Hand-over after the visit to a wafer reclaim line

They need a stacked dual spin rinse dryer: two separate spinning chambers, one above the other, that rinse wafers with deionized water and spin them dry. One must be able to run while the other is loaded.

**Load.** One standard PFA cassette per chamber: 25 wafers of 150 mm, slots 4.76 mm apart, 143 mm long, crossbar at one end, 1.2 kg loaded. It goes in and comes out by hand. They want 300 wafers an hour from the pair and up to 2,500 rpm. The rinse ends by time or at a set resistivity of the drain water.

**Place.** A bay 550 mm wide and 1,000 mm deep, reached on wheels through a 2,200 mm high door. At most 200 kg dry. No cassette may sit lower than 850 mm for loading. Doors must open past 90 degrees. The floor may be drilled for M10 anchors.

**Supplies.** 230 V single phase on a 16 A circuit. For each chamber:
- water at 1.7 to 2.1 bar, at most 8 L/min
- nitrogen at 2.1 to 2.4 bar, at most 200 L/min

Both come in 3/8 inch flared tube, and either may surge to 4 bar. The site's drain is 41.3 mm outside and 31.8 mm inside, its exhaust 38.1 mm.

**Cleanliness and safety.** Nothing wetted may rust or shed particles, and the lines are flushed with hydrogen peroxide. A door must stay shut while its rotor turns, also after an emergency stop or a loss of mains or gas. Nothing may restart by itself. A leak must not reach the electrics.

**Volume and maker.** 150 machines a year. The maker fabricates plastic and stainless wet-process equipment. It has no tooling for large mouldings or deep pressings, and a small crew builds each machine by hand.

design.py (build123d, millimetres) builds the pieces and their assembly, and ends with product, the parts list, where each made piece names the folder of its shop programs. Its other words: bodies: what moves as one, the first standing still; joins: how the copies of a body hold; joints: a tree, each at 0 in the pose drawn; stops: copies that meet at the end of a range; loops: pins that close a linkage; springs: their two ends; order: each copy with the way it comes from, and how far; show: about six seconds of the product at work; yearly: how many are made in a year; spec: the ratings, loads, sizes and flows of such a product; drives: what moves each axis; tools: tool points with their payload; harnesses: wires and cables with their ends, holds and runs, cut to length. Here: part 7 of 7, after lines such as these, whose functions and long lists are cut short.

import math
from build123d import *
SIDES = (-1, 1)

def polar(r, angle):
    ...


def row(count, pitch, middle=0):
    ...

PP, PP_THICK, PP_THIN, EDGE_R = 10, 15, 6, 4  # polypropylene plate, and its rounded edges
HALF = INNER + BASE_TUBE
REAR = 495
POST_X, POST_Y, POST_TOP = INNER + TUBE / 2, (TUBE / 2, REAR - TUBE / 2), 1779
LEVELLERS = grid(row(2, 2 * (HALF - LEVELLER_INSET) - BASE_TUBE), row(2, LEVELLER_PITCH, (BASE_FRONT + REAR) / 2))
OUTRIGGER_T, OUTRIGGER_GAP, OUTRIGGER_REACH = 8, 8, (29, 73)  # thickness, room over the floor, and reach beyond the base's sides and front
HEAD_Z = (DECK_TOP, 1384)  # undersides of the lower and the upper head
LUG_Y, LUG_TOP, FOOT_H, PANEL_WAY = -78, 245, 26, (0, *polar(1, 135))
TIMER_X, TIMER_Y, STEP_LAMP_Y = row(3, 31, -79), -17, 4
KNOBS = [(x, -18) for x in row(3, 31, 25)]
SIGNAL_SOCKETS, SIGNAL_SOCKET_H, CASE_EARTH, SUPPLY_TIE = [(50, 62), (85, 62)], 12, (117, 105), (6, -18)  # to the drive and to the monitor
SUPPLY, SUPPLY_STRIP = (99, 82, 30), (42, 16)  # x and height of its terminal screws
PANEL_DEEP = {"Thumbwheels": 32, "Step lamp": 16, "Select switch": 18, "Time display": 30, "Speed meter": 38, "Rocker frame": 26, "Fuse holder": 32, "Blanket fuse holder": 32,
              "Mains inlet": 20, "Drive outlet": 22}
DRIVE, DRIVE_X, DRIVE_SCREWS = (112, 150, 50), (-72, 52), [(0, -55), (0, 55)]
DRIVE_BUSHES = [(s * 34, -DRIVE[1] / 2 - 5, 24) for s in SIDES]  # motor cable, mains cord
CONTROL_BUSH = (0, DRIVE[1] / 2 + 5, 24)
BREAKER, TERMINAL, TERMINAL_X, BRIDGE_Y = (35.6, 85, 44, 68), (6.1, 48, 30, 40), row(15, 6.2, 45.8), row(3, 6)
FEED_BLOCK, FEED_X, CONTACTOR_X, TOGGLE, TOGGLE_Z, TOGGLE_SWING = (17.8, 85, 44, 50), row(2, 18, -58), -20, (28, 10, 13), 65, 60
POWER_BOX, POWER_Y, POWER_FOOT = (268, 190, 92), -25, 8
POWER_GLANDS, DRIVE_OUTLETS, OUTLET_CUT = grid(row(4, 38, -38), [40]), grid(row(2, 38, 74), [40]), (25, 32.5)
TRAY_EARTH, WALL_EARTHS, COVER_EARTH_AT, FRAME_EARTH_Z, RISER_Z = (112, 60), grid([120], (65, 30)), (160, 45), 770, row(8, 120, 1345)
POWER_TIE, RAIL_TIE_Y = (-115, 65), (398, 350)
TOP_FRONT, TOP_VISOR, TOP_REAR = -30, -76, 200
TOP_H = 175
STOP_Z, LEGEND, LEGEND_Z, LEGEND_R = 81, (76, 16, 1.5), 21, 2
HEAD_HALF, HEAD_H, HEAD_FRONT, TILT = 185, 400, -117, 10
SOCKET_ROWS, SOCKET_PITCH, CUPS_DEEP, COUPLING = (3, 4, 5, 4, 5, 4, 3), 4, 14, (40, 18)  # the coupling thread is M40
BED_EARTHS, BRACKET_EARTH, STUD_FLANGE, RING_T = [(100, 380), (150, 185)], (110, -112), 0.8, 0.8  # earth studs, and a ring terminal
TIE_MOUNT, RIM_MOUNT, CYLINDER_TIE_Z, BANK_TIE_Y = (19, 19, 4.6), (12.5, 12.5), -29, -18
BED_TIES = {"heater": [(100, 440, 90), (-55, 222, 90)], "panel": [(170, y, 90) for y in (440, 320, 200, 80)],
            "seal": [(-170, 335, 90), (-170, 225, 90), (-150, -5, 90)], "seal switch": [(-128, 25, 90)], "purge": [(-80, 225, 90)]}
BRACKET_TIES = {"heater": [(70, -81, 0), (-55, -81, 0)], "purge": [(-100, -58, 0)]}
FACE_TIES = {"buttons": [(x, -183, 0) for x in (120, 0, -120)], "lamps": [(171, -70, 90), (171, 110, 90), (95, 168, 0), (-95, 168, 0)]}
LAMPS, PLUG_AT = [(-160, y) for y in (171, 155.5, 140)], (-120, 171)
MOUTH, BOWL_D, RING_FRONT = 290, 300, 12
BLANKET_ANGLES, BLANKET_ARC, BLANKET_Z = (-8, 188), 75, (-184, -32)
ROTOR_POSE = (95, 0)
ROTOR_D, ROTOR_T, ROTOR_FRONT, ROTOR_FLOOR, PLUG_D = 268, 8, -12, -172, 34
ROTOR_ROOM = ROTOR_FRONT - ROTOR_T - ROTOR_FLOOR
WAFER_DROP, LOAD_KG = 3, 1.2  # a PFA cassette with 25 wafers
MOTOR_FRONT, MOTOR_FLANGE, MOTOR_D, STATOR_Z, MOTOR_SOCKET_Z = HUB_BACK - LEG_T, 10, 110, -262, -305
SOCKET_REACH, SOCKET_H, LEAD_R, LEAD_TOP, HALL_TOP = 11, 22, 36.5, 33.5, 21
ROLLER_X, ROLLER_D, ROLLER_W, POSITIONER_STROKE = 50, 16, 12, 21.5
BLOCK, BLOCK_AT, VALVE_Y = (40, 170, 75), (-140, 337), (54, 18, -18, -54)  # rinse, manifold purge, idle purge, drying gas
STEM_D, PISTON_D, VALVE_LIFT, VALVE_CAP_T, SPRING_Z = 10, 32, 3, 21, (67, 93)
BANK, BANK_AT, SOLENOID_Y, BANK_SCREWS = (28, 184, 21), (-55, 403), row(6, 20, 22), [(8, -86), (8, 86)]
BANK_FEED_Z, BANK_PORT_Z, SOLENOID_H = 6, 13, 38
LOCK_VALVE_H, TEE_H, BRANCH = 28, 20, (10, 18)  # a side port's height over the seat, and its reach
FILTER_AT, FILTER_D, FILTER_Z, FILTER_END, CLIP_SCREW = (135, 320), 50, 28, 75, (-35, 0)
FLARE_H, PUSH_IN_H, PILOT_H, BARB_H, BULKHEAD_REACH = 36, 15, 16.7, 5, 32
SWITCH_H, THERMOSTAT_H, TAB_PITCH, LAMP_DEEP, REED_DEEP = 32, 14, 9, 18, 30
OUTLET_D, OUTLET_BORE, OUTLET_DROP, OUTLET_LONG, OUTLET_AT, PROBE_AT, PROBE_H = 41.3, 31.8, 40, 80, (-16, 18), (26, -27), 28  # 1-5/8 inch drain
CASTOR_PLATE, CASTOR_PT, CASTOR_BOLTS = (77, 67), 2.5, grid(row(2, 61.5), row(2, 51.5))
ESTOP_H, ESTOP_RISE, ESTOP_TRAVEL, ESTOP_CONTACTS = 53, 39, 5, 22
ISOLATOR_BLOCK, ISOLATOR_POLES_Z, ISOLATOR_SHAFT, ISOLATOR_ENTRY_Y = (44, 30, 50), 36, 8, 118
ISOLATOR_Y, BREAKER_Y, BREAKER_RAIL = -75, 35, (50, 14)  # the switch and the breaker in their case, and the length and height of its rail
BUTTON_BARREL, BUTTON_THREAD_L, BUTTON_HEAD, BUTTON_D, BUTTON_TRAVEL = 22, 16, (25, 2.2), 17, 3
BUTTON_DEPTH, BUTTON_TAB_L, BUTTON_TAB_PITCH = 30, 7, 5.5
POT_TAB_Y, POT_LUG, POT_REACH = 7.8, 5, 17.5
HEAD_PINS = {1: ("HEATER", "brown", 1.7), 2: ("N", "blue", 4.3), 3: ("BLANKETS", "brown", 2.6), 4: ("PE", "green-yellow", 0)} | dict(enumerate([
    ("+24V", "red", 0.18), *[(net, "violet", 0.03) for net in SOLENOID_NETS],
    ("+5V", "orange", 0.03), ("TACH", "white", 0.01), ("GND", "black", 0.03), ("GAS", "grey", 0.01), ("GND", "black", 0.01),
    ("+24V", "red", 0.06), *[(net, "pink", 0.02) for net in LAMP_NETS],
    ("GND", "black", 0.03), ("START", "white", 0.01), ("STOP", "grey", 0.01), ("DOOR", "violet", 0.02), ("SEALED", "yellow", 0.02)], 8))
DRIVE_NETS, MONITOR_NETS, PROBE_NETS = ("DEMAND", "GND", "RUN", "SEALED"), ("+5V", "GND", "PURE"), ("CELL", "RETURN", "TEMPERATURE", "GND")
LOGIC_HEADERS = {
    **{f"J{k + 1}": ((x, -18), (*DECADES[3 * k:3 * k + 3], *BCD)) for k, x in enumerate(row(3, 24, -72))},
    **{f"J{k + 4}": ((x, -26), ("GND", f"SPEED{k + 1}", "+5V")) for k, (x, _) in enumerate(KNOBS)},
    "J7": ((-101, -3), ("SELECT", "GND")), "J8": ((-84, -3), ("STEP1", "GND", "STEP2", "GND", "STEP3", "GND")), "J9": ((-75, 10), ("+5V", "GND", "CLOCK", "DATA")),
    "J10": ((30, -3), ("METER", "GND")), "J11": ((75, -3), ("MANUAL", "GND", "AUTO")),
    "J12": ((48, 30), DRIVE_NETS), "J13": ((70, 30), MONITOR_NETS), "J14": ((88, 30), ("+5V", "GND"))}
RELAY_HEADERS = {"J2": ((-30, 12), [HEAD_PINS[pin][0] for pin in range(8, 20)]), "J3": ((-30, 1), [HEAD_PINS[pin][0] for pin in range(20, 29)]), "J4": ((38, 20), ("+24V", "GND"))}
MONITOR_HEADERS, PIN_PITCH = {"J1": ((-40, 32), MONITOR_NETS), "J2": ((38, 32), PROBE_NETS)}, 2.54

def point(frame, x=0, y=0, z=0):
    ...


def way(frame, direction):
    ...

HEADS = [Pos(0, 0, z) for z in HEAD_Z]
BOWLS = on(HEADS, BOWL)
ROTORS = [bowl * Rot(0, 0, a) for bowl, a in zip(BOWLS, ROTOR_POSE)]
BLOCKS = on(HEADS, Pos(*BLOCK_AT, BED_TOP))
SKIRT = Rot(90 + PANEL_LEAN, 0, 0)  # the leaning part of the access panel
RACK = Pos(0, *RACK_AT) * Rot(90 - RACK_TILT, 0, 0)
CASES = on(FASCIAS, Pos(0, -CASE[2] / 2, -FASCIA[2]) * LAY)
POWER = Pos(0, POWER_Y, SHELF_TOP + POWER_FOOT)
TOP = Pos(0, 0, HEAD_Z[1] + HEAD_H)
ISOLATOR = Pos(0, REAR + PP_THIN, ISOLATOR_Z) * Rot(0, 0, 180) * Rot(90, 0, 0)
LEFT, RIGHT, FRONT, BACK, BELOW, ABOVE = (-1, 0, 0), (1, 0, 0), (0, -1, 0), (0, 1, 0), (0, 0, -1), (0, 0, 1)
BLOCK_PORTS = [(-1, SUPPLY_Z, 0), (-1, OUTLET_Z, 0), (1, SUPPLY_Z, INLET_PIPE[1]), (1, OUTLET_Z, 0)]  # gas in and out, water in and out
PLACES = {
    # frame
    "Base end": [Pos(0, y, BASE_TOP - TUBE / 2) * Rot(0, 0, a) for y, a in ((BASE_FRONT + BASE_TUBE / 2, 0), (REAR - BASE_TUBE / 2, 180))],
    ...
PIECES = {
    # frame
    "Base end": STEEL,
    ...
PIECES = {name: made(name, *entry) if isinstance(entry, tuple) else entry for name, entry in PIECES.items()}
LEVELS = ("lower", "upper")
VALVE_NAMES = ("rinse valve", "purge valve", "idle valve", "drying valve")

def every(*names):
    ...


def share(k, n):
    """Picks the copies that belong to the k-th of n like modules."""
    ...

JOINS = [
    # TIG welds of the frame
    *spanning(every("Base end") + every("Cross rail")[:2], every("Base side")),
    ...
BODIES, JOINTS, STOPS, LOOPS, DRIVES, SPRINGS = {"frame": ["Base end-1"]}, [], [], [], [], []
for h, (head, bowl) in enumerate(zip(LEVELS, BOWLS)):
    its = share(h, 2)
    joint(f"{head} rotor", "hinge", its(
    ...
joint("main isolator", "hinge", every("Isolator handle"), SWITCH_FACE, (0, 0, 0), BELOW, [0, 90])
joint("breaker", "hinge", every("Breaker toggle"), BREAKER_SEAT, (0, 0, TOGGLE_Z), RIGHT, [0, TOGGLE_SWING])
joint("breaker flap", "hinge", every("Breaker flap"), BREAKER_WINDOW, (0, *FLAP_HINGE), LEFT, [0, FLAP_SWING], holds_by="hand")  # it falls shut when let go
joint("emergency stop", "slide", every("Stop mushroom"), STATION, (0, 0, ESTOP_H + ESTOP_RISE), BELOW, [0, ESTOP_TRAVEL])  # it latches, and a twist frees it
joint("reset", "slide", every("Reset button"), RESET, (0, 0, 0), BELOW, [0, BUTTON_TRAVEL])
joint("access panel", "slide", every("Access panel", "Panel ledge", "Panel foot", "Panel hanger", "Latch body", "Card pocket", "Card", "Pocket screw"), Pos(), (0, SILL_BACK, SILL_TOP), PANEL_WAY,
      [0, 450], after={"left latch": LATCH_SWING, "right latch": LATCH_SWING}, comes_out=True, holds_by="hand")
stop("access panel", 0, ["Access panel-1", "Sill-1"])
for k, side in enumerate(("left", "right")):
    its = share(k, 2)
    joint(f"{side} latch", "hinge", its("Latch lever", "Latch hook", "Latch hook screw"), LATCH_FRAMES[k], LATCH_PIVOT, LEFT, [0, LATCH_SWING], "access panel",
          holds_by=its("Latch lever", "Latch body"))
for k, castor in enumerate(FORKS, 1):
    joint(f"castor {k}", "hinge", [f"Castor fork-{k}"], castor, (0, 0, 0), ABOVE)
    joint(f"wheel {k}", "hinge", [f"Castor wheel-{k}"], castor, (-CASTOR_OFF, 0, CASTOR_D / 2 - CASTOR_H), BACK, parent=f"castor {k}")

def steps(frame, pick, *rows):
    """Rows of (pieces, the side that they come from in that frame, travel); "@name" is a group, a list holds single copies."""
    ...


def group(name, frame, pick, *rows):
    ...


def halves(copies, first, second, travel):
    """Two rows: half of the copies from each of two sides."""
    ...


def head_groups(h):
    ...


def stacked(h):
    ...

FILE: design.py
ORDER = [
    *head_groups(0), *head_groups(1),
    group("rack", Pos(), every,
          (["Rack side-1"],), ("Rack apron, Rack runner, Drive shelf", RIGHT, 20), (["Rack side-2"], RIGHT, 20), *halves(every("Rack wing"), LEFT, RIGHT, 20),
          ("Motor drive", way(RACK, BACK), 30), ("Motor drive screw", way(RACK, FRONT), 25), ("@upper controller", way(RACK, ABOVE), 320),
          ("@lower controller", way(RACK, ABOVE), 320), ("Controller screw", way(RACK, ABOVE), 60)),
    group("floor", Pos(), every, ("Floor",), ("Rack cleat", ABOVE, 20), ("Sill", FRONT, 60), ("@rack", ABOVE, 60), *halves(every("Apron screw"), FRONT, BACK, 35)),
    *[group(f"leveller {k + 1}", Pos(), share(k, len(LEVELLERS)), ("Leveller stud, Leveller base",), ("Leveller nut", ABOVE, 50)) for k in range(len(LEVELLERS))],
    group("power tray", Pos(), every, ("Power tray",), *halves(every("Power tray nut"), RIGHT, LEFT, 10), ("DIN rail nut", BELOW, 10),
          *halves(every("Power earth stud"), ABOVE, BACK, 20), ("DIN rail, Power tie mount", ABOVE, 100), ("DIN rail screw", ABOVE, 100),
          *[([copy], ABOVE, 100) for copy in every("Feed block", "Contactor", "Terminal")], ("Terminal bridge", ABOVE, 30), *halves(every("Power earth nut"), ABOVE, BACK, 20),
          ("Power gland, Drive outlet", BACK, 20), ("Power gland nut", FRONT, 15)),
    group("power cover", Pos(), every, ("Power wall",), ("Power lid", ABOVE, 20), ("Cover earth stud", RIGHT, 20), ("Cover earth nut", RIGHT, 20)),
    group("deck", Pos(), every,
          ("Shelf",), ("Shelf cheek", ABOVE, 20), ("Deck", ABOVE, 20), ("Latch keeper", BELOW, 20), ("Power box foot", ABOVE, 20), ("@power tray", FRONT, 350),
          ("Power box screw", {"path": [(0, 0, 85), (0, -320, 0)]})),
    *[group(f"{side} side", Pos(), share(k, 2), ("Side panel",), ("Foot lug, Side pin", inward, 20)) for k, (side, inward) in enumerate((("left", RIGHT), ("right", LEFT)))],
    group("spacer", Pos(), every, ("Spacer back",), *halves(every("Spacer cheek"), LEFT, RIGHT, 20), ("Spacer front", FRONT, 20), ("Spacer end", FRONT, 20)),
    group("monitor box", Pos(), every,
          ("Top front",), ("Top floor", BACK, 20), ("Top roof", ABOVE, 20), ("Top side", LEFT, 20), ("Right top side", RIGHT, 20), ("Legend plate", FRONT, 60),
          ("Monitor bezel", FRONT, 60), ("Monitor insert", FRONT, 20), ("Monitor face", FRONT, 60), ("Monitor display, Monitor key, Key cap", FRONT, 60),
          ("Monitor sleeve", BACK, 230), ("Monitor board", BACK, 230), ("Monitor screw", BACK, 250),
          ("Station spacer", FRONT, 60), ("Station base", FRONT, 60), ("Station screw", FRONT, 60), ("Reset switch, Reset button", RIGHT, 50), ("Reset switch nut", LEFT, 40)),
    group("back panel", Pos(), every,
          ("Back panel",), ("Isolator base", BACK, 20), ("Isolator screw", BACK, 70), ("Isolator washer, Cord gland", FRONT, 20), ("Isolator nut", FRONT, 20),
          ("Isolator gland", BELOW, 20), ("Breaker, Breaker toggle", BACK, 70), ("Leak hose clip", BACK, 20), ("Leak clip screw", BACK, 50)),
    group("access panel", Pos(), every,
          ("Access panel",), ("Panel ledge, Panel foot, Panel hanger", BACK, 100), ("Card", way(SKIRT, ABOVE), 20), ("Card pocket", way(SKIRT, ABOVE), 20),
          ("Pocket screw", way(SKIRT, BELOW), 30), ("Latch body, Latch lever", FRONT, 50)),
    *steps(Pos(), every,
           (["Base side-1"],), (every("Base end") + every("Cross rail")[:2], RIGHT, 60), (["Base side-2"], RIGHT, 60), ("Castor pad, Leveller boss, Side outrigger, Front outrigger", BELOW, 20),
           ("Front upright, Rear upright", ABOVE, 20), *halves(every("Cross rail")[2:], FRONT, BACK, 150), *halves(every("Side rail"), LEFT, RIGHT, 60), ("Upright cap", ABOVE, 20),
           ("Frame earth stud", LEFT, 20), ("Frame earth nut", LEFT, 20),
           ("Castor plate, Castor fork, Castor wheel", BELOW, 20),
           *[(every("Castor screw")[k::4], {"path": [(0, 0, -14), (0.7 * x, 0.7 * y, 0), (0, 0, -100)]}) for k, (x, y) in enumerate(CASTOR_BOLTS)],
           *[(f"@leveller {k + 1}", BELOW, 50) for k in range(len(LEVELLERS))], ("@floor", FRONT, 650), ("Floor screw", ABOVE, 30),
           ("@deck", FRONT, 650), ("Shelf screw", ABOVE, 30), ("@power cover", FRONT, 330),
           *[(share(k, 2)("Power cover screw"), {"path": [(s * 15, 0, 0), (0, -320, 0)]}) for k, s in enumerate(SIDES)], ("@access panel", PANEL_WAY, 150),
           *[([f"Latch hook-{k}"], {"path": [(0, 30, 0), (0, 0, -40), (0, 200, 0), (s * 120, 0, 0)]}) for k, s in enumerate(SIDES, 1)],
           *[([f"Latch hook screw-{k}"], {"path": [(0, 0, 10), (-s * 20, 0, 0), (0, 220, 0), (s * 140, 0, 0)]}) for k, s in enumerate(SIDES, 1)],
           ("@left side", LEFT, 40), ("@right side", RIGHT, 40), *halves(every("Side panel screw"), LEFT, RIGHT, 30)),
    *stacked(0),
    *steps(Pos(), every, ("@spacer", FRONT, 700), ("Spacer shim", BACK, 30),
           *[(share(2 * k, 4)("Spacer screw"), {"path": [(-s * 30, 0, 0), (0, 100, 0), (0, 0, 600)]}) for k, s in enumerate(SIDES)],
           *[(share(2 * k + 1, 4)("Spacer screw"), (-s, 0, 0), 25) for k, s in enumerate(SIDES)]),
    *stacked(1),
    *steps(Pos(), every,
           ("@monitor box", ABOVE, 20), ("Top floor screw", ABOVE, 30), ("Rail tie mount", ABOVE, 15), ("Frame tie mount", BACK, 15), ("Top back", BACK, 15),
           ("@back panel", {"path": [(0, 12, 0), (0, 0, -90), (0, 200, 0)]}),
           ("Top back screw, Back panel screw, Top gland, Signal gland, Grommet", BACK, 30), ("Station lid, Station collar, Stop mushroom, Station lid screw", FRONT, 60),
           ("Isolator lid, Isolator collar, Isolator handle, Breaker flap, Isolator lid screw", BACK, 60),
           ("Leak hose clamp", BACK, 40), ("Lower leak hose, Upper leak hose", BACK, 30)),
]

# ---------------------------------------------------------------- cables and tubes
# Supplies
#   230 V 12 A: mains cord, main isolator, breaker C13 with a 30 mA trip, contactor, rail terminals
#   the stop button's two contacts lie in series with the contactor's coil; after a stop or a loss of mains only the reset button pulls it in again
#   230 V 4.5 A to each controller: terminals, C13 cord, inlet with a fuse of 6.3 A, power rocker, 2.5 A for the gas heater and 4 A for the blankets and the supply
#   230 V 2 A to each motor drive: terminals, drive cord
#   60 V 7 A: each motor drive; 24 V 1 A and 5 V 3 A: each controller's supply, which also feeds its resistivity monitor
#   earth: terminals to frame, power box and its cover, controller chassis, the supply's 0 V and, through the head cable, base plate and bowl
# Loads and inputs of each head
#   motor, 373 W, with its Hall sensors: motor drive; screened motor cable to the motor socket; the drive's resistor brakes it
#   gas heater, 375 W, behind the 0.55 bar switch on the drying valve's outlet, its thermostat and its cut-out; two blankets, 290 W each, behind theirs: relay board; head cable
#   six solenoids (four valves, door seal, positioner) and three lamps, 24 V: relay board; head cable
#   Start, Stop, tachometer fork, 1.4 bar switch: logic board; head cable
#   door switch and the seal's 1.4 bar switch: logic board and, in series, the drive's enable; head cable
#   speed set point and enable: logic board to the motor drive; control cable
#   resistivity monitor, 5 V, and its set point contact: logic board; monitor cable, up the right rear upright
#   resistivity probe: monitor board; its own lead through a gland of the monitor box
# Cycle, which the processors' programs have to run; these are not part of this design
#   door shut, gas present, Start: positioner off, seal on; only while the seal's switch is shut: sealed lamp, water and rotor;
#   rinse until time or set point; rinse valve shut, then 10 s of purge; two dry steps with gas, gas heater and blankets;
#   brake, positioner on while the rotor creeps; seal off once the tachometer is still; idle purge. After a loss of power nothing moves until Start is pressed; then the same ending
# Door lock
#   The inflated seal holds the door from 0.6 bar. Under 1.4 bar its switch opens: the drive brakes, and the water is shut off.
#   Its check valve keeps the gas in it through an emergency stop and any loss of mains or nitrogen, while the rotor coasts;
#   only the positioner's gas, which needs a live controller, or the manual release behind the shroud's back lets it out
def place_of(copy):
    name, number = copy.rsplit("-", 1)
    return PLACES[name][int(number) - 1]


def end(copy, at, out, by, row=None, **words):
    """A harness's end on a copy, in that piece's own coordinates."""
    frame = place_of(copy)
    return {"on": copy, "by": by, "at": point(frame, *at), "out": way(frame, out), **({"row": way(frame, row)} if row else {}), **words}


def ring(copy, out, seat=STUD_FLANGE):
    return end(copy, (0, 0, seat), out, "ring M4", ABOVE)


def blades(copy, high, width):
    return end(copy, (0, 0, high), ABOVE, f"spade {width}", RIGHT, pitch=TAB_PITCH)


def tie(copy, bundle):
    return {"tie": copy, "at": point(place_of(copy), 0, 0, TIE_MOUNT[2] + bundle / 2), "along": way(place_of(copy), RIGHT)}


def mounts(copies, ties, harness):
    """Those of a module's tie mounts that hold this harness."""
    return [copy for copy, name in zip(copies, [name for name, places in ties.items() for _ in places]) if name == harness]


def breakout(frame, at, along):
    return {"at": point(frame, *at), "along": way(frame, along)}


def gland(copy):
    return {"by": copy, **breakout(place_of(copy), (0, 0, 7), ABOVE)}


def cups(copy, first, last):
    """Solder cups on the back of a 28-pin socket, which are counted in rows from below."""
    frame = place_of(copy)
    back = Vector(point(frame, 0, 0, -CUPS_DEEP))
    up = Vector(RIGHT).cross(Vector(way(frame, ABOVE)))
    pins = [back + Vector(x, 0, 0) + up * z for z, count in zip(row(len(SOCKET_ROWS), SOCKET_PITCH), SOCKET_ROWS) for x in row(count, SOCKET_PITCH)][first - 1:last]
    return {"on": copy, "by": "solder", "at": tuple(sum(pins, Vector()) / len(pins)), "out": way(frame, BELOW), "pins": {str(k): tuple(p) for k, p in enumerate(pins, first)}}


def axial(copy, reach, by="fitting", **words):
    return end(copy, (0, 0, reach), ABOVE if reach > 0 else BELOW, by, **words)


def single(name, after, kind, start, finish, length, through=(), **holds):
    return {"name": name, "after": after, "ends": {"a": start, "b": finish}, "holds": holds, "runs": [["a", length, *through, "b"]], "cables": [{**kind, "from": "a", "to": "b"}]}


def led(frame, *run):
    """A run whose points are given in a module's coordinates."""
    return [point(frame, *step) if isinstance(step, tuple) else step for step in run]


def cores(*wires):
    return [[net, str(pin), str(pin), colour, amps] for pin, (net, colour, amps) in enumerate(wires, 1)]


PROCESS_TUBE, FEED_TUBE = {"kind": "white PFA hose", "d": 9.5}, {"kind": "white PU hose", "d": 4}
PILOT_TUBES = [{"kind": f"{colour} PU hose", "d": 4} for colour in ("red", "green", "orange", "blue", "yellow", "black")]  # one colour for each solenoid
SEAL_TUBES = [{"kind": f"{colour} PU hose", "d": 3} for colour in ("brown", "yellow")]
PHASES = [("U", "red", 7), ("V", "white", 7), ("W", "black", 7)]
HALLS = [("+5V", "red", 0.03), ("0V", "black", 0.03), ("H1", "brown", 0.01), ("H2", "orange", 0.01), ("H3", "yellow", 0.01)]
MOTOR_CABLE = {"kind": "8x0.25 grey screened cable", "d": 7, "cores": cores(*[(net, f"{colour} 1 mm2", amps) for net, colour, amps in PHASES], *HALLS)}


MAINS_WIRE, HOT_WIRE, SIGNAL_WIRE = "0.75 mm2 silicone", "0.75 mm2 PTFE", "AWG24"
ON_BENCH = {"after": "Power gland nut-1"}  # the rail's clamps face up, and are done up before the tray slides under the deck


def pin_wire(pin, to, start=None, mains=MAINS_WIRE, load=None):
    """A wire of a head pin's net, from the socket or onward from start."""
    net, colour, amps = HEAD_PINS[pin]
    return [net, start or f"socket.{pin}", to, f"{mains if pin <= 4 else SIGNAL_WIRE} {colour}", load or amps]

def head_looms(h):
    its, head, bowl = share(h, 2), HEADS[h], BOWLS[h]
    (socket,), studs, bracket = its("Head socket"), its("Base earth stud"), mounts(its("Bracket tie mount"), BRACKET_TIES, "heater")
    heater_bed, panel_bed, seal_bed = [mounts(its("Base tie mount"), BED_TIES, name) for name in ("heater", "panel", "seal switch")]
    low, high = [mounts(its("Faceplate tie mount"), FACE_TIES, name) for name in ("buttons", "lamps")]

    def loom(name, ends, holds, runs, wires):
        return {"name": f"{LEVELS[h].title()} {name}", "after": f"@{LEVELS[h]} bowl", "ends": ends, "holds": holds, "runs": runs, "wires": wires}
    return [
        loom("heater loom",
             {"socket": cups(socket, 1, 4), "base": ring(studs[0], BACK), "body": ring(*its("Heater earth screw"), RIGHT, -RING_T),
              "flow": blades(*its("Heater pressure switch"), SWITCH_H, 4.8), "thermostat": blades(*its("Heater thermostat"), THERMOSTAT_H, 4.8),
              "over": {"by": "splice", **breakout(head, (102, 345, 112), FRONT)}, "behind": {"by": "splice", **breakout(head, (130, 175, 100), FRONT)},
              "cutout": blades(*its("Heater cut-out"), THERMOSTAT_H, 4.8), "cartridge": end(*its("Heater cartridge"), (0, 0, 0), BELOW, "lead", BACK, pitch=4),
              **{side: end(copy, (*polar(BOWL_D / 2 + 2, s * 14), BLANKET_Z[0]), BELOW, "lead", BACK, pitch=4) for side, s, copy in zip(("right", "left"), SIDES, its("Blanket heater"))}},
             {"bed": tie(heater_bed[0], 7), "cylinder": tie(*its("Cylinder tie mount"), 5.3),
              "near": tie(bracket[0], 5.3), "far": tie(bracket[1], 5.3), "switch": tie(heater_bed[1], 4.4)},
             [led(head, "socket", 85, (92, 478, 52), (100, 462, 32), "bed", 51, "base", 175, (106, 405, 40), (100, 340, 66), "body"),
              led(head, "over", 165, (94, 400, 85), (84, 408, 42), "cartridge"), led(head, "bed", 145, (100, 405, 45), (101, 385, 95), "over", 70, (80, 335, 122), "thermostat"),
              led(head, "over", 60, (76, 326, 114), "cutout"), ["over", 60, "cylinder", 130, "behind", 80, "right"],
              led(bowl, "behind", 78, "near", 125, "far", 125, (-100, -84, -219), (-130, -74, -222), "left"), led(head, "far", 148, (-78, 155, 98), (-62, 198, 80), "switch", 120, (-45, 258, 42), (-45, 292, 60), "flow")],
             [pin_wire(4, "base.1"), pin_wire(4, "body.1", "base.1", HOT_WIRE), pin_wire(1, "flow.1"), pin_wire(2, "over.1"), pin_wire(2, "cartridge.2", "over.1", HOT_WIRE, 1.7),
              ["FLOWING", "flow.2", "thermostat.1", f"{MAINS_WIRE} brown", 1.7], ["COLD", "thermostat.2", "cutout.1", f"{MAINS_WIRE} brown", 1.7],
              ["ELEMENT", "cutout.2", "cartridge.1", f"{HOT_WIRE} brown", 1.7],
              pin_wire(3, "behind.1"), *[pin_wire(pin, f"{side}.{k}", start, load=1.3) for side in ("right", "left") for k, pin, start in ((1, 3, "behind.1"), (2, 2, "over.1"))]]),
        # across the rubber mounts
        loom("bowl bond", {"base": ring(studs[1], FRONT), "bowl": ring(*its("Bowl earth stud"), RIGHT)}, {}, [led(head, "base", 95, (156, 140, 45), "bowl")],
             [["PE", "base.1", "bowl.1", "1.5 mm2 green-yellow", 0]]),
        loom("valve loom",
             {"socket": cups(socket, 8, 19), **{f"valve{k}": blades(copy, SOLENOID_H, 2.8) for k, copy in enumerate(its("Solenoid"))},
              "common": {"by": "splice", **breakout(head, (5, 440, 112), LEFT)}, "gas": blades(*its("Supply pressure switch"), SWITCH_H, 4.8),
              "tach": end(*its("Tachometer fork"), (-5, 0, -12), LEFT, "lead", BACK, pitch=1.6)},
             {"bank": tie(*its("Manifold tie mount"), 3)},
             [["socket", 130, "common"],
              *[led(head, "common", length, (-42, BANK_AT[1] + 2 + 0.9 * y, 112), f"valve{k}") for k, (y, length) in enumerate(zip(SOLENOID_Y, (115, 100, 85, 80, 80, 90)))],
              led(head, "common", 125, (-28, 425, 85), (-34, 408, 45), "bank", 190, (-33, 345, 45), (-32, 318, 90), (-64, 290, 130), "tach"),
              led(head, "common", 135, (-25, 395, 115), (-48, 358, 108), "gas")],
             [pin_wire(8, "common.1"), *[["+24V", "common.1", f"valve{k}.1", f"{SIGNAL_WIRE} red", 0.03] for k in range(6)], *[pin_wire(9 + k, f"valve{k}.2") for k in range(6)],
              *[pin_wire(pin, to) for pin, to in enumerate(("tach.1", "tach.2", "tach.3", "gas.1", "gas.2"), 15)]]),
        loom("panel loom",
             {"socket": cups(socket, 20, 28), "door": axial(*its("Door switch"), -REED_DEEP, "lead", row=RIGHT, pitch=2), "seal": blades(*its("Seal pressure switch"), SWITCH_H, 4.8),
              **{name.lower(): axial(*its(f"{name} switch"), -BUTTON_DEPTH - BUTTON_TAB_L, "solder", row=RIGHT, pitch=2 * BUTTON_TAB_PITCH) for name in ("Start", "Stop")},
              **{f"lamp{k}": axial(copy, -LAMP_DEEP, "solder", row=RIGHT, pitch=4) for k, copy in enumerate(its("Lamp bezel"))}},
             {**{f"bed{k}": tie(copy, 5) for k, copy in enumerate(panel_bed)}, "corner": breakout(bowl, (165, -115, -75), ABOVE), **{f"low{k}": tie(copy, 3.4) for k, copy in enumerate(low)},
              "left": tie(*seal_bed, 2.8), **{f"{name}{k}": tie(copy, 3.4 if k else 4.2) for name, copies in (("high", high), ("rim", its("Rim tie mount"))) for k, copy in enumerate(copies)}},
             [led(head, "socket", 148, (110, 480, 86), (160, 468, 60), "bed0", 120, "bed1", 120, "bed2", 120, "bed3", 120, "corner", 65, "stop"),
              led(bowl, "corner", 142, (172, -165, -35), (152, -184, -14), "low0", 120, "low1", 120, "low2", 98, (-141, -176, -22), (-150, -168, -58), "start"),
              led(head, "low2", 140, (-141, -80, 34), (-141, -40, 33), "left", 148, (-135, 62, 66), (-152, 95, 102), "seal"),
              led(bowl, "corner", 95, "high0", 85, "rim0", 85, (172, 40, -40), "door"), led(bowl, "rim0", 105, "high1", 110, "high2", 60, "rim1", 140, (0, 174, -11), "high3"),
              *[led(bowl, "high3", 90 + 5 * k, (-125, 165, -22), (-150, y, -36), f"lamp{k}") for k, (_, y) in enumerate(LAMPS)]],
             [*[pin_wire(pin, to) for pin, to in enumerate(("lamp0.1", "lamp0.2", "lamp1.2", "lamp2.2", "stop.1", "start.2", "stop.2", "door.1", "seal.1"), 20)],
              pin_wire(20, "lamp1.1", "lamp0.1"), pin_wire(20, "lamp2.1", "lamp1.1"), pin_wire(24, "start.1", "stop.1"), pin_wire(27, "seal.2"), pin_wire(24, "door.2")]),
    ]


def head_lines(h):
    its, head = share(h, 2), LEVELS[h]
    gas_inlet = axial(*its("Inlet bulkhead"), -BULKHEAD_REACH)
    gas_in, gas_out, _, water_out, cold, hot, water_bar, gas_bar = [axial(copy, FLARE_H) for copy in its("Block fitting", "Heater fitting", "Manifold fitting")]
    filter_out, filter_in = [axial(*its("Gas filter"), s * FILTER_END) for s in SIDES]
    *pilots, tapping, restrictor = [axial(copy, PILOT_H) for copy in its("Pilot fitting", "Gas tapping", "Purge restrictor")]
    *solenoids, feed, cylinder, purge, seal_out, seal_in = [axial(copy, PUSH_IN_H) for copy in its("Solenoid fitting", "Solenoid feed", "Cylinder fitting", "Purge fitting", "Seal block fitting")]
    seal_ties = [tie(copy, 4) for copy in mounts(its("Base tie mount"), BED_TIES, "seal")]
    seal_feed, hinge, door = [axial(copy, BARB_H) for copy in its("Feed barb", "Hinge barb", "Door barb")]
    release, tee = axial(*its("Seal check valve"), LOCK_VALVE_H), axial(*its("Positioner tee"), TEE_H)
    held, branch = [end(copy, (BRANCH[1], 0, BRANCH[0]), RIGHT, "fitting") for copy in its("Seal check valve", "Positioner tee")]

    def line(name, kind, start, finish, length, *through, **holds):
        return single(f"{head.title()} {name}", f"@{head} bowl", kind, start, finish, length, led(HEADS[h], *through), **holds)

    def leads(name, wires, size, at, pitch, s, length):
        """The stator's own leads are drawn through the housing's wall and soldered to the socket."""
        return {"name": f"{head.title()} {name}", "after": its("Motor socket")[0],
                "ends": {"stator": end(*its("Motor leads"), at, ABOVE, "lead", FRONT, pitch=pitch),
                         "socket": {**axial(*its("Motor socket"), -SOCKET_REACH, "solder", pitch=2.2), "row": way(BOWLS[h], ABOVE),
                                    "at": point(BOWLS[h], s * 3, MOTOR_D / 2 - 2 - SOCKET_REACH, MOTOR_SOCKET_Z)}},
                "runs": [["stator", length, point(BOWLS[h], s * 24, 24, MOTOR_SOCKET_Z + s * 5), "socket"]],
                "wires": [[net, f"stator.{k}", f"socket.{k}", f"{size} PTFE {colour}", amps] for k, (net, colour, amps) in enumerate(wires, 1)]}
    return [
        line("rinse line", PROCESS_TUBE, water_out, water_bar, 610, (-140, 498, 110), (-110, 470, 230), (30, 345, 300)),
        line("gas supply", PROCESS_TUBE, gas_inlet, filter_in, 93.5),
        line("filtered gas", PROCESS_TUBE, filter_out, gas_in, 365, (110, 180, 42), (55, 165, 48), (0, 180, 60), (-97, 177, 36)),
        line("cold gas", PROCESS_TUBE, gas_out, cold, 270, (-100, 175, 74), (-30, 170, 84), (30, 178, 74)),
        line("hot gas", PROCESS_TUBE, hot, gas_bar, 520, (65, 464, 98), (40, 435, 195), (-55, 310, 270)),
        line("pilot supply", FEED_TUBE, tapping, feed, 66, (-86, 279, 32), (-66, 276, 27)),
        *[line(f"{valve} pilot", PILOT_TUBES[3 - k], solenoids[3 - k], pilots[k], *run)
          for k, (valve, run) in enumerate(zip(VALVE_NAMES, ([95], [108], [115], [165, (-94, 362, 62), (-82, 325, 96), (-78, 288, 90)])))],
        line("seal release", PILOT_TUBES[5], branch, release, 110, (-92, 474, 72), (-114, 463, 64), (-119, 456, 44)),
        line("seal line", PILOT_TUBES[4], held, seal_in, 255, (-95, 452, 88), (-150, 442, 92), (-171, 395, 50), "bed0", 110, "bed1", 79, bed0=seal_ties[0], bed1=seal_ties[1]),
        line("seal feed", PILOT_TUBES[4], seal_out, seal_feed, 91, "bed", 145, (-157, -40, 80), bed=seal_ties[2]),
        line("shaft purge", FEED_TUBE, restrictor, purge, 115, (-85, 305, 42), (-82, 275, 46), "bed", 148, (-80, 198, 65), (-80, 165, 108), "bracket", 125, (-120, 138, 165), (-132, 139, 135),
             bed=tie(*mounts(its("Base tie mount"), BED_TIES, "purge"), 4), bracket=tie(*mounts(its("Bracket tie mount"), BRACKET_TIES, "purge"), 4)),
        line("positioner line", PILOT_TUBES[5], tee, cylinder, 520, (-112, 488, 48), (-60, 498, 72), (20, 485, 130), (105, 430, 215), (132, 335, 235)),
        single(f"{head.title()} seal tube", *its("Hinge jam nut"), SEAL_TUBES[h], hinge, door, 82, [point(BOWLS[h], -152, -117, 12)]),
        leads("phase leads", PHASES, "AWG18", (*polar(LEAD_R, 190), LEAD_TOP), 12, -1, 60),
        leads("Hall leads", HALLS, "AWG26", (LEAD_R, 0, HALL_TOP), 1.4, 1, 66),
        line("motor cable", MOTOR_CABLE, axial(*its("Motor socket"), SOCKET_H, "M17 9", fitted_in_place=True), axial(*its("Drive socket"), -PP - 4, "mould"), 530,
             (-50, 280, 360), (-115, 320, 260), (-90, 400, 125), (-85, 470, 92)),
        single(f"{head.title()} drive cable", "Grommet-1", MOTOR_CABLE, end(*its("Motor drive"), DRIVE_BUSHES[0], FRONT, "mould", after="Shelf screw-1"),
               axial(*its("Drive socket"), SOCKET_H, "M17 9"), (1415, 1730)[h],
               [*([(-147, 55, 668), (-157, 200, 660)], [(50, 10, 640), (95, 55, 655), (70, 200, 660)])[h], (-148 + 16 * h, REAR, 600), (-140 + 10 * h, 640 + 30 * h, 720), (-100 - 15 * h, 665 + 15 * h, HEAD_Z[h] + 20)]),
    ]


def power_cores(amps):
    return [("L", "brown", amps), ("N", "blue", amps), ("PE", "green-yellow", 0)]


def power_cable(colour, amps):
    return {"kind": f"3x1.5 {colour} cable", "d": 7, "cores": cores(*power_cores(amps))}


def isolator_poles(side):
    """The terminals below (-1) or above (1) the switch block."""
    return end("Isolator base-1", (0, ISOLATOR_Y + side * ISOLATOR_BLOCK[1] / 2, ISOLATOR_POLES_Z), (0, side, 0), "ferrule", RIGHT, pitch=9)


def power_lead(name, colour, amps, entry, far, run, poles, tails, **holds):
    """Three cores from its far end through a gland of the power box; poles are the copy and the place that L, N and PE go to."""
    (x, z), wires = POWER_GLANDS[entry - 1], power_cores(amps)
    return {
        "name": name, "after": "Shelf screw-1",
        "ends": {"far": far, "cores": {"by": "strip", "at": point(POWER, x, POWER_BOX[1] - 32, z), "along": FRONT},
                 **{net: end(copy, at, BACK, "ferrule", **ON_BENCH) for (net, _, _), (copy, at) in zip(wires, poles)}},
        "holds": {"box": gland(f"Power gland-{entry}") | ON_BENCH, **holds},
        "runs": [["far", *run, (x, 260, 760), "box", 39, "cores"], *[["cores", tail, net] for tail, (net, _, _) in zip(tails, wires)]],
        "cables": [{**power_cable(colour, amps), "from": "far", "to": "cores"}],
        "wires": [[net, f"cores.{k}", f"{net}.1", f"1.5 mm2 {shade}", load] for k, (net, shade, load) in enumerate(wires, 1)],
    }


def terminals(*numbers):
    return [(f"Terminal-{n}", (0, TERMINAL[1] / 2, 18)) for n in numbers]


def signal_cores(nets):
    return [(net, {"+5V": "orange", "+24V": "red", "GND": "black"}.get(net, colour), 0.1) for net, colour in zip(nets, ("white", "brown", "green", "yellow", "grey", "pink", "violet"))]


def signal_cable(nets):
    return {"kind": f"{len(nets)}x0.25 grey screened cable", "d": 5, "cores": cores(*signal_cores(nets))}


def controller_looms(h):
    its, case = share(h, 2), CASES[h]
    (socket,), (logic,), (relay,), (mode, power) = its("Controller socket"), its("Logic board"), its("Relay board"), its("Rocker frame")

    def loom(name, ends, runs, holds=None, **conductors):
        return {"name": f"{LEVELS[h].title()} {name}", "after": its("Supply tie mount")[0], "ends": ends, "holds": holds or {}, "runs": [led(case, *run) for run in runs], **conductors}

    def back(copy, pitch, by="solder", x=0, across=RIGHT):
        return end(copy, (x, 0, -PANEL_DEEP[copy.rsplit("-", 1)[0]]), BELOW, by, across, pitch=pitch)

    def strip(y):
        return end(*its("Supply"), (SUPPLY_STRIP[0], y, SUPPLY_STRIP[1]), ABOVE, "ferrule", BACK, pitch=8)

    def plug(board, ref):
        return {"board": board, "ref": ref, "keyed": f"marker sleeve {ref} on the lead"}

    def lead(name, far, ref, *run, board=logic):
        """From a panel part to one header."""
        nets = (LOGIC_HEADERS if board == logic else RELAY_HEADERS)[ref][1]
        return loom(f"{name} lead", {"far": far, "plug": plug(board, ref)}, [["far", *run, "plug"]],
                    wires=[[net, f"far.{k}", f"plug.{k}", f"{SIGNAL_WIRE} {colour}", amps] for k, (net, colour, amps) in enumerate(signal_cores(nets), 1)])

    def mains(net, start, to, amps):
        return [net, start, to, f"{MAINS_WIRE} {'blue' if net[0] == 'N' else 'brown' if amps else 'green-yellow'}", amps]
    return [
        *[lead(f"timer {k + 1}", back(copy, PIN_PITCH), f"J{k + 1}", 65, (TIMER_X[k] + 9 - 4 * k, 62, 38)) for k, copy in enumerate(its("Thumbwheels"))],
        *[lead(f"speed {k + 1}", end(copy, (0, 1 - POT_REACH, -3.8), BELOW, "solder", RIGHT, pitch=POT_LUG), f"J{k + 4}", 85, (KNOBS[k][0], 52, 35)) for k, copy in enumerate(its("Potentiometer"))],
        lead("select", back(*its("Select switch"), 2.5), "J7", 110, (-110, 70, 62)),
        loom("step lamp leads", {"plug": plug(logic, "J8"), **{f"lamp{k}": back(copy, 2, "lead") for k, copy in enumerate(its("Step lamp"))}},
             [[f"lamp{k}", 110, (x / 2 - 42, 70, 52), "plug"] for k, x in enumerate(TIMER_X)],
             wires=[[net, f"lamp{k // 2}.{k % 2 + 1}", f"plug.{k + 1}", f"{SIGNAL_WIRE} {colour}", 0.01] for k, (net, colour, _) in enumerate(signal_cores(LOGIC_HEADERS["J8"][1]))]),
        lead("display", back(*its("Time display"), PIN_PITCH), "J9", 115, (-76, 88, 64)),
        lead("meter", back(*its("Speed meter"), 12), "J10", 90, (28, 78, 60)),
        lead("mode", back(mode, 7), "J11", 110, (88, 70, 68)),
        *[lead(name, axial(copy, -SOCKET_REACH, "lead", row=RIGHT, pitch=2), ref, 135, (x, 150, 60))
          for name, copy, ref, x in zip(("drive socket", "monitor socket"), its("Signal socket", "Monitor socket"), ("J12", "J13"), (48, 73))],
        lead("5 V", strip(-30), "J14", 65, (98, 142, 42)),
        lead("24 V", strip(-2), "J4", 150, (90, 187, 42), (10, 194, 40), board=relay),
        loom("board link", {"a": {"board": logic, "ref": "J15", "exit": way(case, BACK)}, "b": {"board": relay, "ref": "J1", "exit": way(case, FRONT)}}, [["a", 25, "b"]],
             cables=[{"kind": "ribbon 20-way", "from": "a", "to": "b", "amps": 0.05}]),
        *[loom(name, {"socket": cups(socket, first, last), "plug": plug(relay, ref)}, [["socket", length, "plug"]],
               wires=[pin_wire(pin, f"plug.{pin - first + 1}") for pin in range(first, last + 1)])
          for name, ref, first, last, length in (("valve lead", "J2", 8, 19, 60), ("faceplate lead", "J3", 20, 28, 75))],
        loom("mains loom",
             {"inlet": back(*its("Mains inlet"), 7, "spade 4.8"), "socket": cups(socket, 1, 4), "block": {"board": relay, "ref": "J5"}, "supply": strip(26), "zero": strip(-16),
              "stud": ring(*its("Chassis earth stud"), BACK), "neutral": {"by": "splice", **breakout(case, (5, 168, 58), RIGHT)},
              "line": back(power, 8, "spade 4.8", 7, BACK), "load": back(power, 8, "spade 4.8", -7, BACK), **{f"fuse{k}": back(copy, 6) for k, copy in enumerate(its("Fuse holder", "Blanket fuse holder"), 1)}},
             [["inlet", 55, (-12, 185, 62), "neutral", 110, (-55, 190, 46), "socket"], ["neutral", 105, (-24, 145, 52), (-26, 122, 30), "block"],
              ["neutral", 75, "top", 85, (100, 190, 52), "supply"], ["top", 110, (116, 150, 42), (118, 132, 14), "stud"], ["top", 110, (106, 145, 52), "front"],
              ["top", 75, (98, 168, 52), "zero"], *[["front", length, name] for name, length in (("line", 65), ("load", 65), ("fuse1", 70), ("fuse2", 70))]],
             {"top": tie(*its("Supply tie mount"), 7.5), "front": breakout(case, (104, 92, 42), FRONT)},
             wires=[mains("L_IN", "inlet.1", "line.1", 4.5), mains("N_IN", "inlet.3", "line.2", 4.5), mains("PE", "inlet.2", "stud.1", 0),
                    mains("PE", "stud.1", "socket.4", 0), mains("PE", "stud.1", "supply.3", 0), mains("L", "load.1", "fuse1.1", 4.5), mains("L", "fuse1.1", "fuse2.1", 2.8),
                    mains("L_HEATER", "fuse1.2", "block.1", 1.7), mains("L_BLANKETS", "fuse2.2", "block.3", 2.6), mains("L_BLANKETS", "fuse2.2", "supply.1", 0.3),
                    mains("N", "load.2", "neutral.1", 4.5), mains("N", "neutral.1", "supply.2", 0.3), mains("GND>PE", "zero.1", "supply.3", 0),
                    pin_wire(1, "block.2"), pin_wire(2, "neutral.1"), pin_wire(3, "block.4")]),
    ]


def cabinet_cables(h):
    its, head = share(h, 2), LEVELS[h].title()
    head_cable = {"kind": f"{len(HEAD_PINS)}x0.25 grey screened cable", "d": 12,  # a hybrid: every core is insulated for 300 V, and the signals lie under the screen
                  "cores": [[net, str(pin), str(pin), colour + " 0.75 mm2" * (pin <= 4), amps] for pin, (net, colour, amps) in HEAD_PINS.items()]}
    inside = ([(-60, 280, 285), (10, 350, 315), (100, 395, 450)], [(-55, 365, 365), (40, 410, 380), (135, 400, 490)])[h]
    return [
        single(f"{head} head cable", "Frame tie mount-1", head_cable, axial(*its("Controller socket"), COUPLING[1], "M40 28"), axial(*its("Head socket"), COUPLING[1], "M40 28"), (1060, 1555)[h],
               [*inside, (132 + 16 * h, 450, 585), (132 + 16 * h, REAR, 593), (125 + 15 * h, 610, 645), (100 + 15 * h, 710, 800), (87, 695, HEAD_Z[h] + 35)]),
        single(f"{head} control cable", "Shelf screw-1", signal_cable(DRIVE_NETS), end(*its("Motor drive"), CONTROL_BUSH, BACK, "mould"),
               axial(*its("Signal socket"), SIGNAL_SOCKET_H, "M12 4", keyed="A-coded"), (500, 305)[h],
               ([(-55, 285, 492), (15, 335, 450), (30, 325, 365), (48, 245, 312)], [(52, 295, 485), (56, 340, 432), (50, 305, 403)])[h]),
    ]


def clamp(copy, side, pole, z=22):
    """A ferrule in a front (-1) or rear (1) clamp of a device on a rail; its poles are -1, 0 and 1."""
    return end(copy, (9 * pole, side * BREAKER[1] / 2, z), (0, side, 0), "ferrule")


def link(name, net, amps, start, finish, *run):
    """One wire of the power box."""
    colour = {"L": "brown", "N": "blue", "PE": "green-yellow"}[net]
    return {"name": name, **ON_BENCH, "ends": {"a": start, "b": finish}, "runs": [led(POWER, "a", *run, "b")], "wires": [[net, "a.1", "b.1", f"1.5 mm2 {colour}", amps]]}


def power_links():
    return [
        *[link(f"Feed link {net}", net, 12, clamp(feed, -1, 0), clamp("Contactor-1", -1, s), 54 - 2 * s, (-39 + 9 * s, 5, 26 + 4 * s)) for net, s, feed in zip("LN", SIDES, every("Feed block"))],
        *[link(f"Contactor link {net}", net, 12, clamp("Contactor-1", 1, s), end(*pole, BACK, "ferrule"), 65, (-8 + 6 * s, 125, 22 - 4 * s)) for net, s, pole in zip("LN", SIDES, terminals(1, 2))],
        link("Coil return", "N", 0.02, clamp("Feed block-2", -1, 0, z=36), clamp("Contactor-1", -1, 1, z=36), 52, (-30, 5, 47)),
        link("Box earth", "PE", 0, end(every("Terminal")[-1], (0, -TERMINAL[1] / 2, 18), FRONT, "ferrule"), ring("Power earth stud-1", FRONT), 65, (100, 20, 18)),
        link("Frame earth", "PE", 0, ring("Power earth stud-2", RIGHT), ring("Frame earth stud-1", FRONT), 335, (160, 215, 62), (185, 400, 55)) | {"after": "Shelf screw-1"},
        # long enough to draw the cover right out
        {**link("Cover earth", "PE", 0, ring("Power earth stud-3", RIGHT), ring("Cover earth stud-1", BACK) | {"after": "Cover earth stud-1"}, 400,
                (170, 215, 22), (180, 330, 0), (160, 358, 0), (140, 320, 5)), "after": "Power cover screw-1"},
    ]


def supply_cable():
    """From the isolator through the breaker above it, and on to the feed blocks of the power box."""
    poles = [*[(copy, (0, FEED_BLOCK[1] / 2, 22)) for copy in every("Feed block")], *terminals(3)]
    cable = power_lead("Supply cable", "grey", 12, 2, {"by": "strip", **breakout(ISOLATOR, (0, ISOLATOR_ENTRY_Y, 12), ABOVE)},
                       [25, "panel", 485, (-25, 425, 630), (-100, 415, 650), (-112, 415, 690)], poles, (50, 50, 110), panel=gland("Cord gland-1"))
    in_case = {"load L": clamp("Breaker-1", 1, -1), "load N": clamp("Breaker-1", 1, 1), "line L": clamp("Breaker-1", -1, -1), "line N": clamp("Breaker-1", -1, 1), "switch": isolator_poles(1)}
    cable["ends"] |= {name: at | {"after": "Grommet-1"} for name, at in in_case.items()}
    cable["runs"] += [*[run for net in "LN" for run in (["far", 50, f"load {net}"], ["switch", 45, f"line {net}"])], led(ISOLATOR, "far", 220, (26, 100, 36), (32, 35, 36), (26, -20, 36), "switch")]
    cable["wires"] += [[net, a, b, f"1.5 mm2 {colour}", amps] for k, (net, colour, amps) in enumerate(power_cores(12), 1)
                       for a, b in ([(f"switch.{k}", f"line {net}.1"), (f"load {net}.1", f"far.{k}")] if amps else [(f"switch.{k}", f"far.{k}")])]
    return cable


def drive_feeds(h):
    """A drive's own cord plugs into the back of the power box, so that either can come out alone."""
    head, outlet, wires = LEVELS[h].title(), f"Drive outlet-{h + 1}", power_cores(2)
    return [
        {"name": f"{head} outlet leads", **ON_BENCH,
         "ends": {"outlet": axial(outlet, -PANEL_DEEP["Drive outlet"], "spade 4.8", row=BACK, pitch=7),
                  **{net: end(*pole, BACK, "ferrule") for (net, _, _), pole in zip(wires, terminals(*range(10 + 3 * h, 13 + 3 * h)))}},
         "runs": [["outlet", 70, net] for net, _, _ in wires],
         "wires": [[net, f"{net}.1", f"outlet.{pin}", f"1.5 mm2 {colour}", amps] for pin, (net, colour, amps) in zip((1, 3, 2), wires)]},
        single(f"{head} drive cord", "Shelf screw-1", power_cable("grey", 2), end(f"Motor drive-{h + 1}", DRIVE_BUSHES[1], FRONT, "mould"), axial(outlet, 3, "C13"), (710, 685)[h],
               [(DRIVE_X[h] + 45, 55, 672), (DRIVE_X[h] + 70, 200, 630), (80 + 30 * h, 370, 640), (88 + 24 * h, 400, 695), (DRIVE_OUTLETS[h][0], 280, 755)]),
    ]


def riser(k, bundle):
    """The ties on a rear upright and on the top rail, and the run through them."""
    holds = {f"tie{n}": tie(copy, bundle) for n, copy in enumerate(share(k, 2)("Frame tie mount", "Rail tie mount"))}
    spans = [*[[high - low] for low, high in zip(RISER_Z, RISER_Z[1:])], [148, (SIDES[k] * POST_X, 470, 1810)], [RAIL_TIE_Y[0] - RAIL_TIE_Y[1]]]
    return holds, ["tie0", *[step for n, span in enumerate(spans, 1) for step in (*span, f"tie{n}")]]


def stop_circuit():
    """Up the left rear upright, through the stop button's contacts and the reset button to the contactor's coil.
    The contactor's middle pole bridges the reset button and holds it in, until the stop button or a loss of mains drops it."""
    (ties, climb), (x, z) = riser(0, 7), POWER_GLANDS[0]
    colours = {"L": "brown", "HOLD": "grey", "COIL": "black"}
    wires = [("L", "L.1", "low.1"), ("L", "high.1", "button.1"), ("HOLD", "button.2", "reset.1"), ("HOLD", "button.2", "high.2"), ("HOLD", "low.2", "HOLD.1"),
             ("COIL", "reset.2", "high.3"), ("COIL", "low.3", "COIL.1"), ("COIL", "held.1", "COIL.1")]
    clamps = {"L": clamp("Feed block-1", -1, 0, z=36), "HOLD": clamp("Contactor-1", -1, 0), "held": clamp("Contactor-1", 1, 0), "COIL": clamp("Contactor-1", 1, -1, z=36)}
    return {
        "name": "Stop cable", "after": "Frame tie mount-1",
        "ends": {**{name: at | ON_BENCH for name, at in clamps.items()},  # two wires in one clamp share a twin ferrule
                 "low": {"by": "strip", **breakout(POWER, (x, POWER_BOX[1] - 32, z), FRONT)}, "high": {"by": "strip", **breakout(TOP, (0, 70, STOP_Z), FRONT)},
                 "button": end("Station collar-1", (0, 0, ESTOP_CONTACTS), BELOW, "ferrule", RIGHT, pitch=7),
                 "reset": axial("Reset switch-1", -BUTTON_DEPTH - BUTTON_TAB_L, "solder", row=RIGHT, pitch=2 * BUTTON_TAB_PITCH)},  # under shrink sleeves
        "holds": {"box": {**gland("Power gland-1"), **ON_BENCH}, "tray": {**tie("Power tie mount-1", 5), **ON_BENCH}, "top": gland("Top gland-1"), **ties},
        "runs": [led(POWER, "low", 110, "tray", 110, (-105, 30, 28), (-82, 7, 43), "L"), led(POWER, "tray", 148, (-100, 18, 10), (-40, 4, 10), "HOLD"),
                 led(POWER, "low", 95, (-65, 132, 55), "COIL"), led(POWER, "COIL", 72, (-27, 128, 54), (-16, 140, 48), (-18, 127, 34), "held"),
                 ["low", 39, "box", 795, (x, 260, 765), (-96, 412, 715), (-120, 440, 625), (-140, REAR, 613), (-165, 535, 680), (-185, 508, 760), (-206, 506, 840), *climb,
                  305, (-170, 305, 1795), (-40, 290, 1825), "top", 145, "high"],
                 led(TOP, "high", 160, (-8, 40, 108), (0, 2, STOP_Z), (0, TOP_FRONT, STOP_Z), "button"), led(TOP, "high", 190, (35, 50, 60), (95, 95, 42), "reset")],
        "cables": [{"kind": "3x1.5 grey cable", "d": 7, "from": "low", "to": "high", "cores": cores(*[(net, colour, 0.02) for net, colour in colours.items()])}],
        "wires": [[net, a, b, f"1.5 mm2 {colours[net]}", 0.02] for net, a, b in wires],
    }


def stop_link():
    """Puts the stop button's two contacts in series."""
    a, b = [end("Station collar-1", (10, s * 10, ESTOP_CONTACTS + 8), RIGHT, "ferrule") for s in SIDES]
    return {"name": "Stop link", "after": "Station collar-1", "ends": {"a": a, "b": b}, "runs": [["a", 36, "b"]], "wires": [["STOP_LINK", "a.1", "b.1", "1.5 mm2 black", 0.02]]}


def monitor_cables():
    """Up the right rear upright: each monitor's supply and set point line, and its probe's lead."""
    (ties, climb), ends, holds, runs, cables = riser(1, 10), {}, {}, [], []
    for h in range(2):
        its = share(h, 2)
        ends[f"controller{h}"] = axial(*its("Monitor socket"), SIGNAL_SOCKET_H, "M12 4", keyed="B-coded")
        ends[f"probe{h}"] = axial(*its("Resistivity probe"), PROBE_H, "mould")
        runs += [[f"controller{h}", (335, 175)[h], ((90, 270, 300), (92, 330, 400))[h], "pair"],
                 [f"probe{h}", (400, 340)[h], (60, 555, HEAD_Z[h] + 155), (170, 552, HEAD_Z[h] + 145), (212, 528, RISER_Z[2 + 4 * h] - 48), f"tie{2 + 4 * h}"]]
        for (ref, (_, nets)), copy, start, length in zip(MONITOR_HEADERS.items(), its("Signal gland"), (f"controller{h}", f"probe{h}"), ((370, 305), (175, 120))[h]):
            name, x = f"{ref} {h}", place_of(copy).position.X
            ends[name], holds[copy] = {"board": its("Monitor board")[0], "ref": ref, "fitted_in_place": True}, gland(copy)
            runs.append(led(TOP, "roof", length, (x + 10, 258, 52), copy, 255, (x, 105, 110), name))
            cables.append({**signal_cable(nets), "from": start, "to": name})
    runs.append(["pair", 590, (135, 430, 600), (140, REAR, 612), (172, 555, 680), (205, 520, 820), *climb, 71, "roof"])
    holds |= {"pair": breakout(Pos(), (105, 360, 480), ABOVE), "roof": breakout(TOP, (180, 295, 22), (*polar(1, 210), 0)), **ties}
    return {"name": "Monitor cables", "after": "Frame tie mount-1", "ends": ends, "holds": holds, "runs": runs, "cables": cables}


HARNESSES = [
    *[harness for h in range(2) for part in (head_lines, head_looms, controller_looms, cabinet_cables, drive_feeds) for harness in part(h)],
    supply_cable(), *power_links(), stop_circuit(), stop_link(), monitor_cables(),
    # its free end lies on the floor, for the site's own plug
    single("Mains cord", "Grommet-1", power_cable("grey", 12), {"by": "open", "at": (420, 422, 4), "out": (*polar(1, 148), 0)}, isolator_poles(-1), 1320,
           [(325, 482, 4), (250, 580, 4), (330, 660, 4), (470, 690, 4), (490, 740, 20), (340, 720, 80), (200, 640, 160), (40, 550, 270), "entry", 62],
           entry=gland("Isolator gland-1")),
    # long enough to draw the controller out
    power_lead("Lower controller cord", "black", 4.5, 3, axial("Mains inlet-1", 3, "C13"),
               [1440, (0, 225, 280), (5, 190, 200), (0, 120, 153), (-25, 55, 152), (-90, 45, 152), (-120, 100, 152), (-105, 175, 200), (-100, 260, 285), (-105, 385, 500), (-105, 388, 690)],
               terminals(4, 5, 6), (85, 90, 95)),
    power_lead("Upper controller cord", "black", 4.5, 4, axial("Mains inlet-2", 3, "C13"), [725, (-30, 360, 410), (-80, 400, 560), (-85, 402, 690)], terminals(7, 8, 9), (75, 75, 80)),
]


def flow(h, fluid, valve, side):
    """Through one valve, between the two fittings on that end of the block."""
    inlet, outlet = [point(BLOCKS[h], 0, s * (BLOCK[1] / 2 + out + FLARE_H - 2), z) for s, z, out in BLOCK_PORTS if s == side]
    name = f"{LEVELS[h]} {VALVE_NAMES[valve]}"
    return {"of": fluid, "bar": 2.4, "in": inlet, "out": outlet, "open": {name: VALVE_LIFT}, "shut": {name: 0}, "bore": 4}

product = {
    "name": "Stacked dual spin rinse dryer",
    "yearly": 150,
    "pieces": PIECES,
    "bodies": BODIES,
    "joins": JOINS,
    "joints": JOINTS,
    "stops": STOPS,
    "loops": LOOPS,
    "springs": SPRINGS,
    "drives": DRIVES,
    # a PFA cassette with 25 wafers
    "tools": [{"on": f"Rotor plate-{h + 1}", "at": point(rotor, 0, -WAFER_DROP, ROTOR_FLOOR + ROTOR_ROOM / 2), "payload_kg": LOAD_KG} for h, rotor in enumerate(ROTORS)],
    "order": ORDER,
    "harnesses": HARNESSES,
    "show": [
        {"move": {"upper door": 100, "lower rotor": 360}, "seconds": 1.2},
        {"move": {"upper door": 0, "lower rotor": 720 - ROTOR_POSE[0]}, "seconds": 1.2},
        {"move": {"upper start": BUTTON_TRAVEL, "upper rinse valve": VALVE_LIFT, "lower positioner": POSITIONER_STROKE}, "seconds": 0.4},
        {"move": {"upper start": 0, "upper rotor": 720, "lower door": 100}, "seconds": 1.6, "steady": True},
        {"move": {"upper rotor": 1800, "upper rinse valve": 0, "upper drying valve": VALVE_LIFT, "lower door": 0}, "seconds": 1.6, "steady": True},
        {"move": {"upper drying valve": 0, "upper positioner": POSITIONER_STROKE}, "seconds": 0.4},
    ],
    "spec": {
        "size": [2 * (HALF + OUTRIGGER_REACH[0]), None, HEAD_Z[1] + HEAD_H + TOP_H],
        "grams": 187000,
        "volts": 230, "watts": 2800, "wafer": 150, "rpm": 2800, "bar": 2.4, "range_c": [20, 80],
        "meets": ["deionized water", "N2", "H2O2"],
        "wetted": every("Bowl shell", "Bowl ring", "Bowl hub", "Rotor plate", "Rotor ring", "Water manifold", "Gas manifold", "Valve block", "Inlet pipe", "Seal channel", "Window", "Drain box"),
        "hot": {copy: heat for name, heat in (("Heater cartridge", 200), ("Blanket heater", 80), ("Heater body", 150), ("Heater tube", 140), ("Heater fitting", 140), ("Lamp bezel", 45))
                for copy in every(name)},
        "flows": [flow(h, *passage) for h in range(2) for passage in (("water", 0, 1), ("nitrogen", 3, -1))],
        "loads": [{"in": copy, "bar": 4} for copy in every("Valve block", "Inlet pipe", "Water manifold", "Gas manifold", "Heater tube")],  # the most that the supplies may have
        "mates": [*[[copy, "cassette 150"] for copy in every("Rotor ring")], *[[copy, "flare 3/8"] for copy in every("Inlet bulkhead") + every("Block fitting")[2::4]],
                  *[[copy, "tube 41.3"] for copy in every("Drain outlet")], *[[copy, "tube 38.1"] for copy in every("Exhaust stub")]],
    },
}
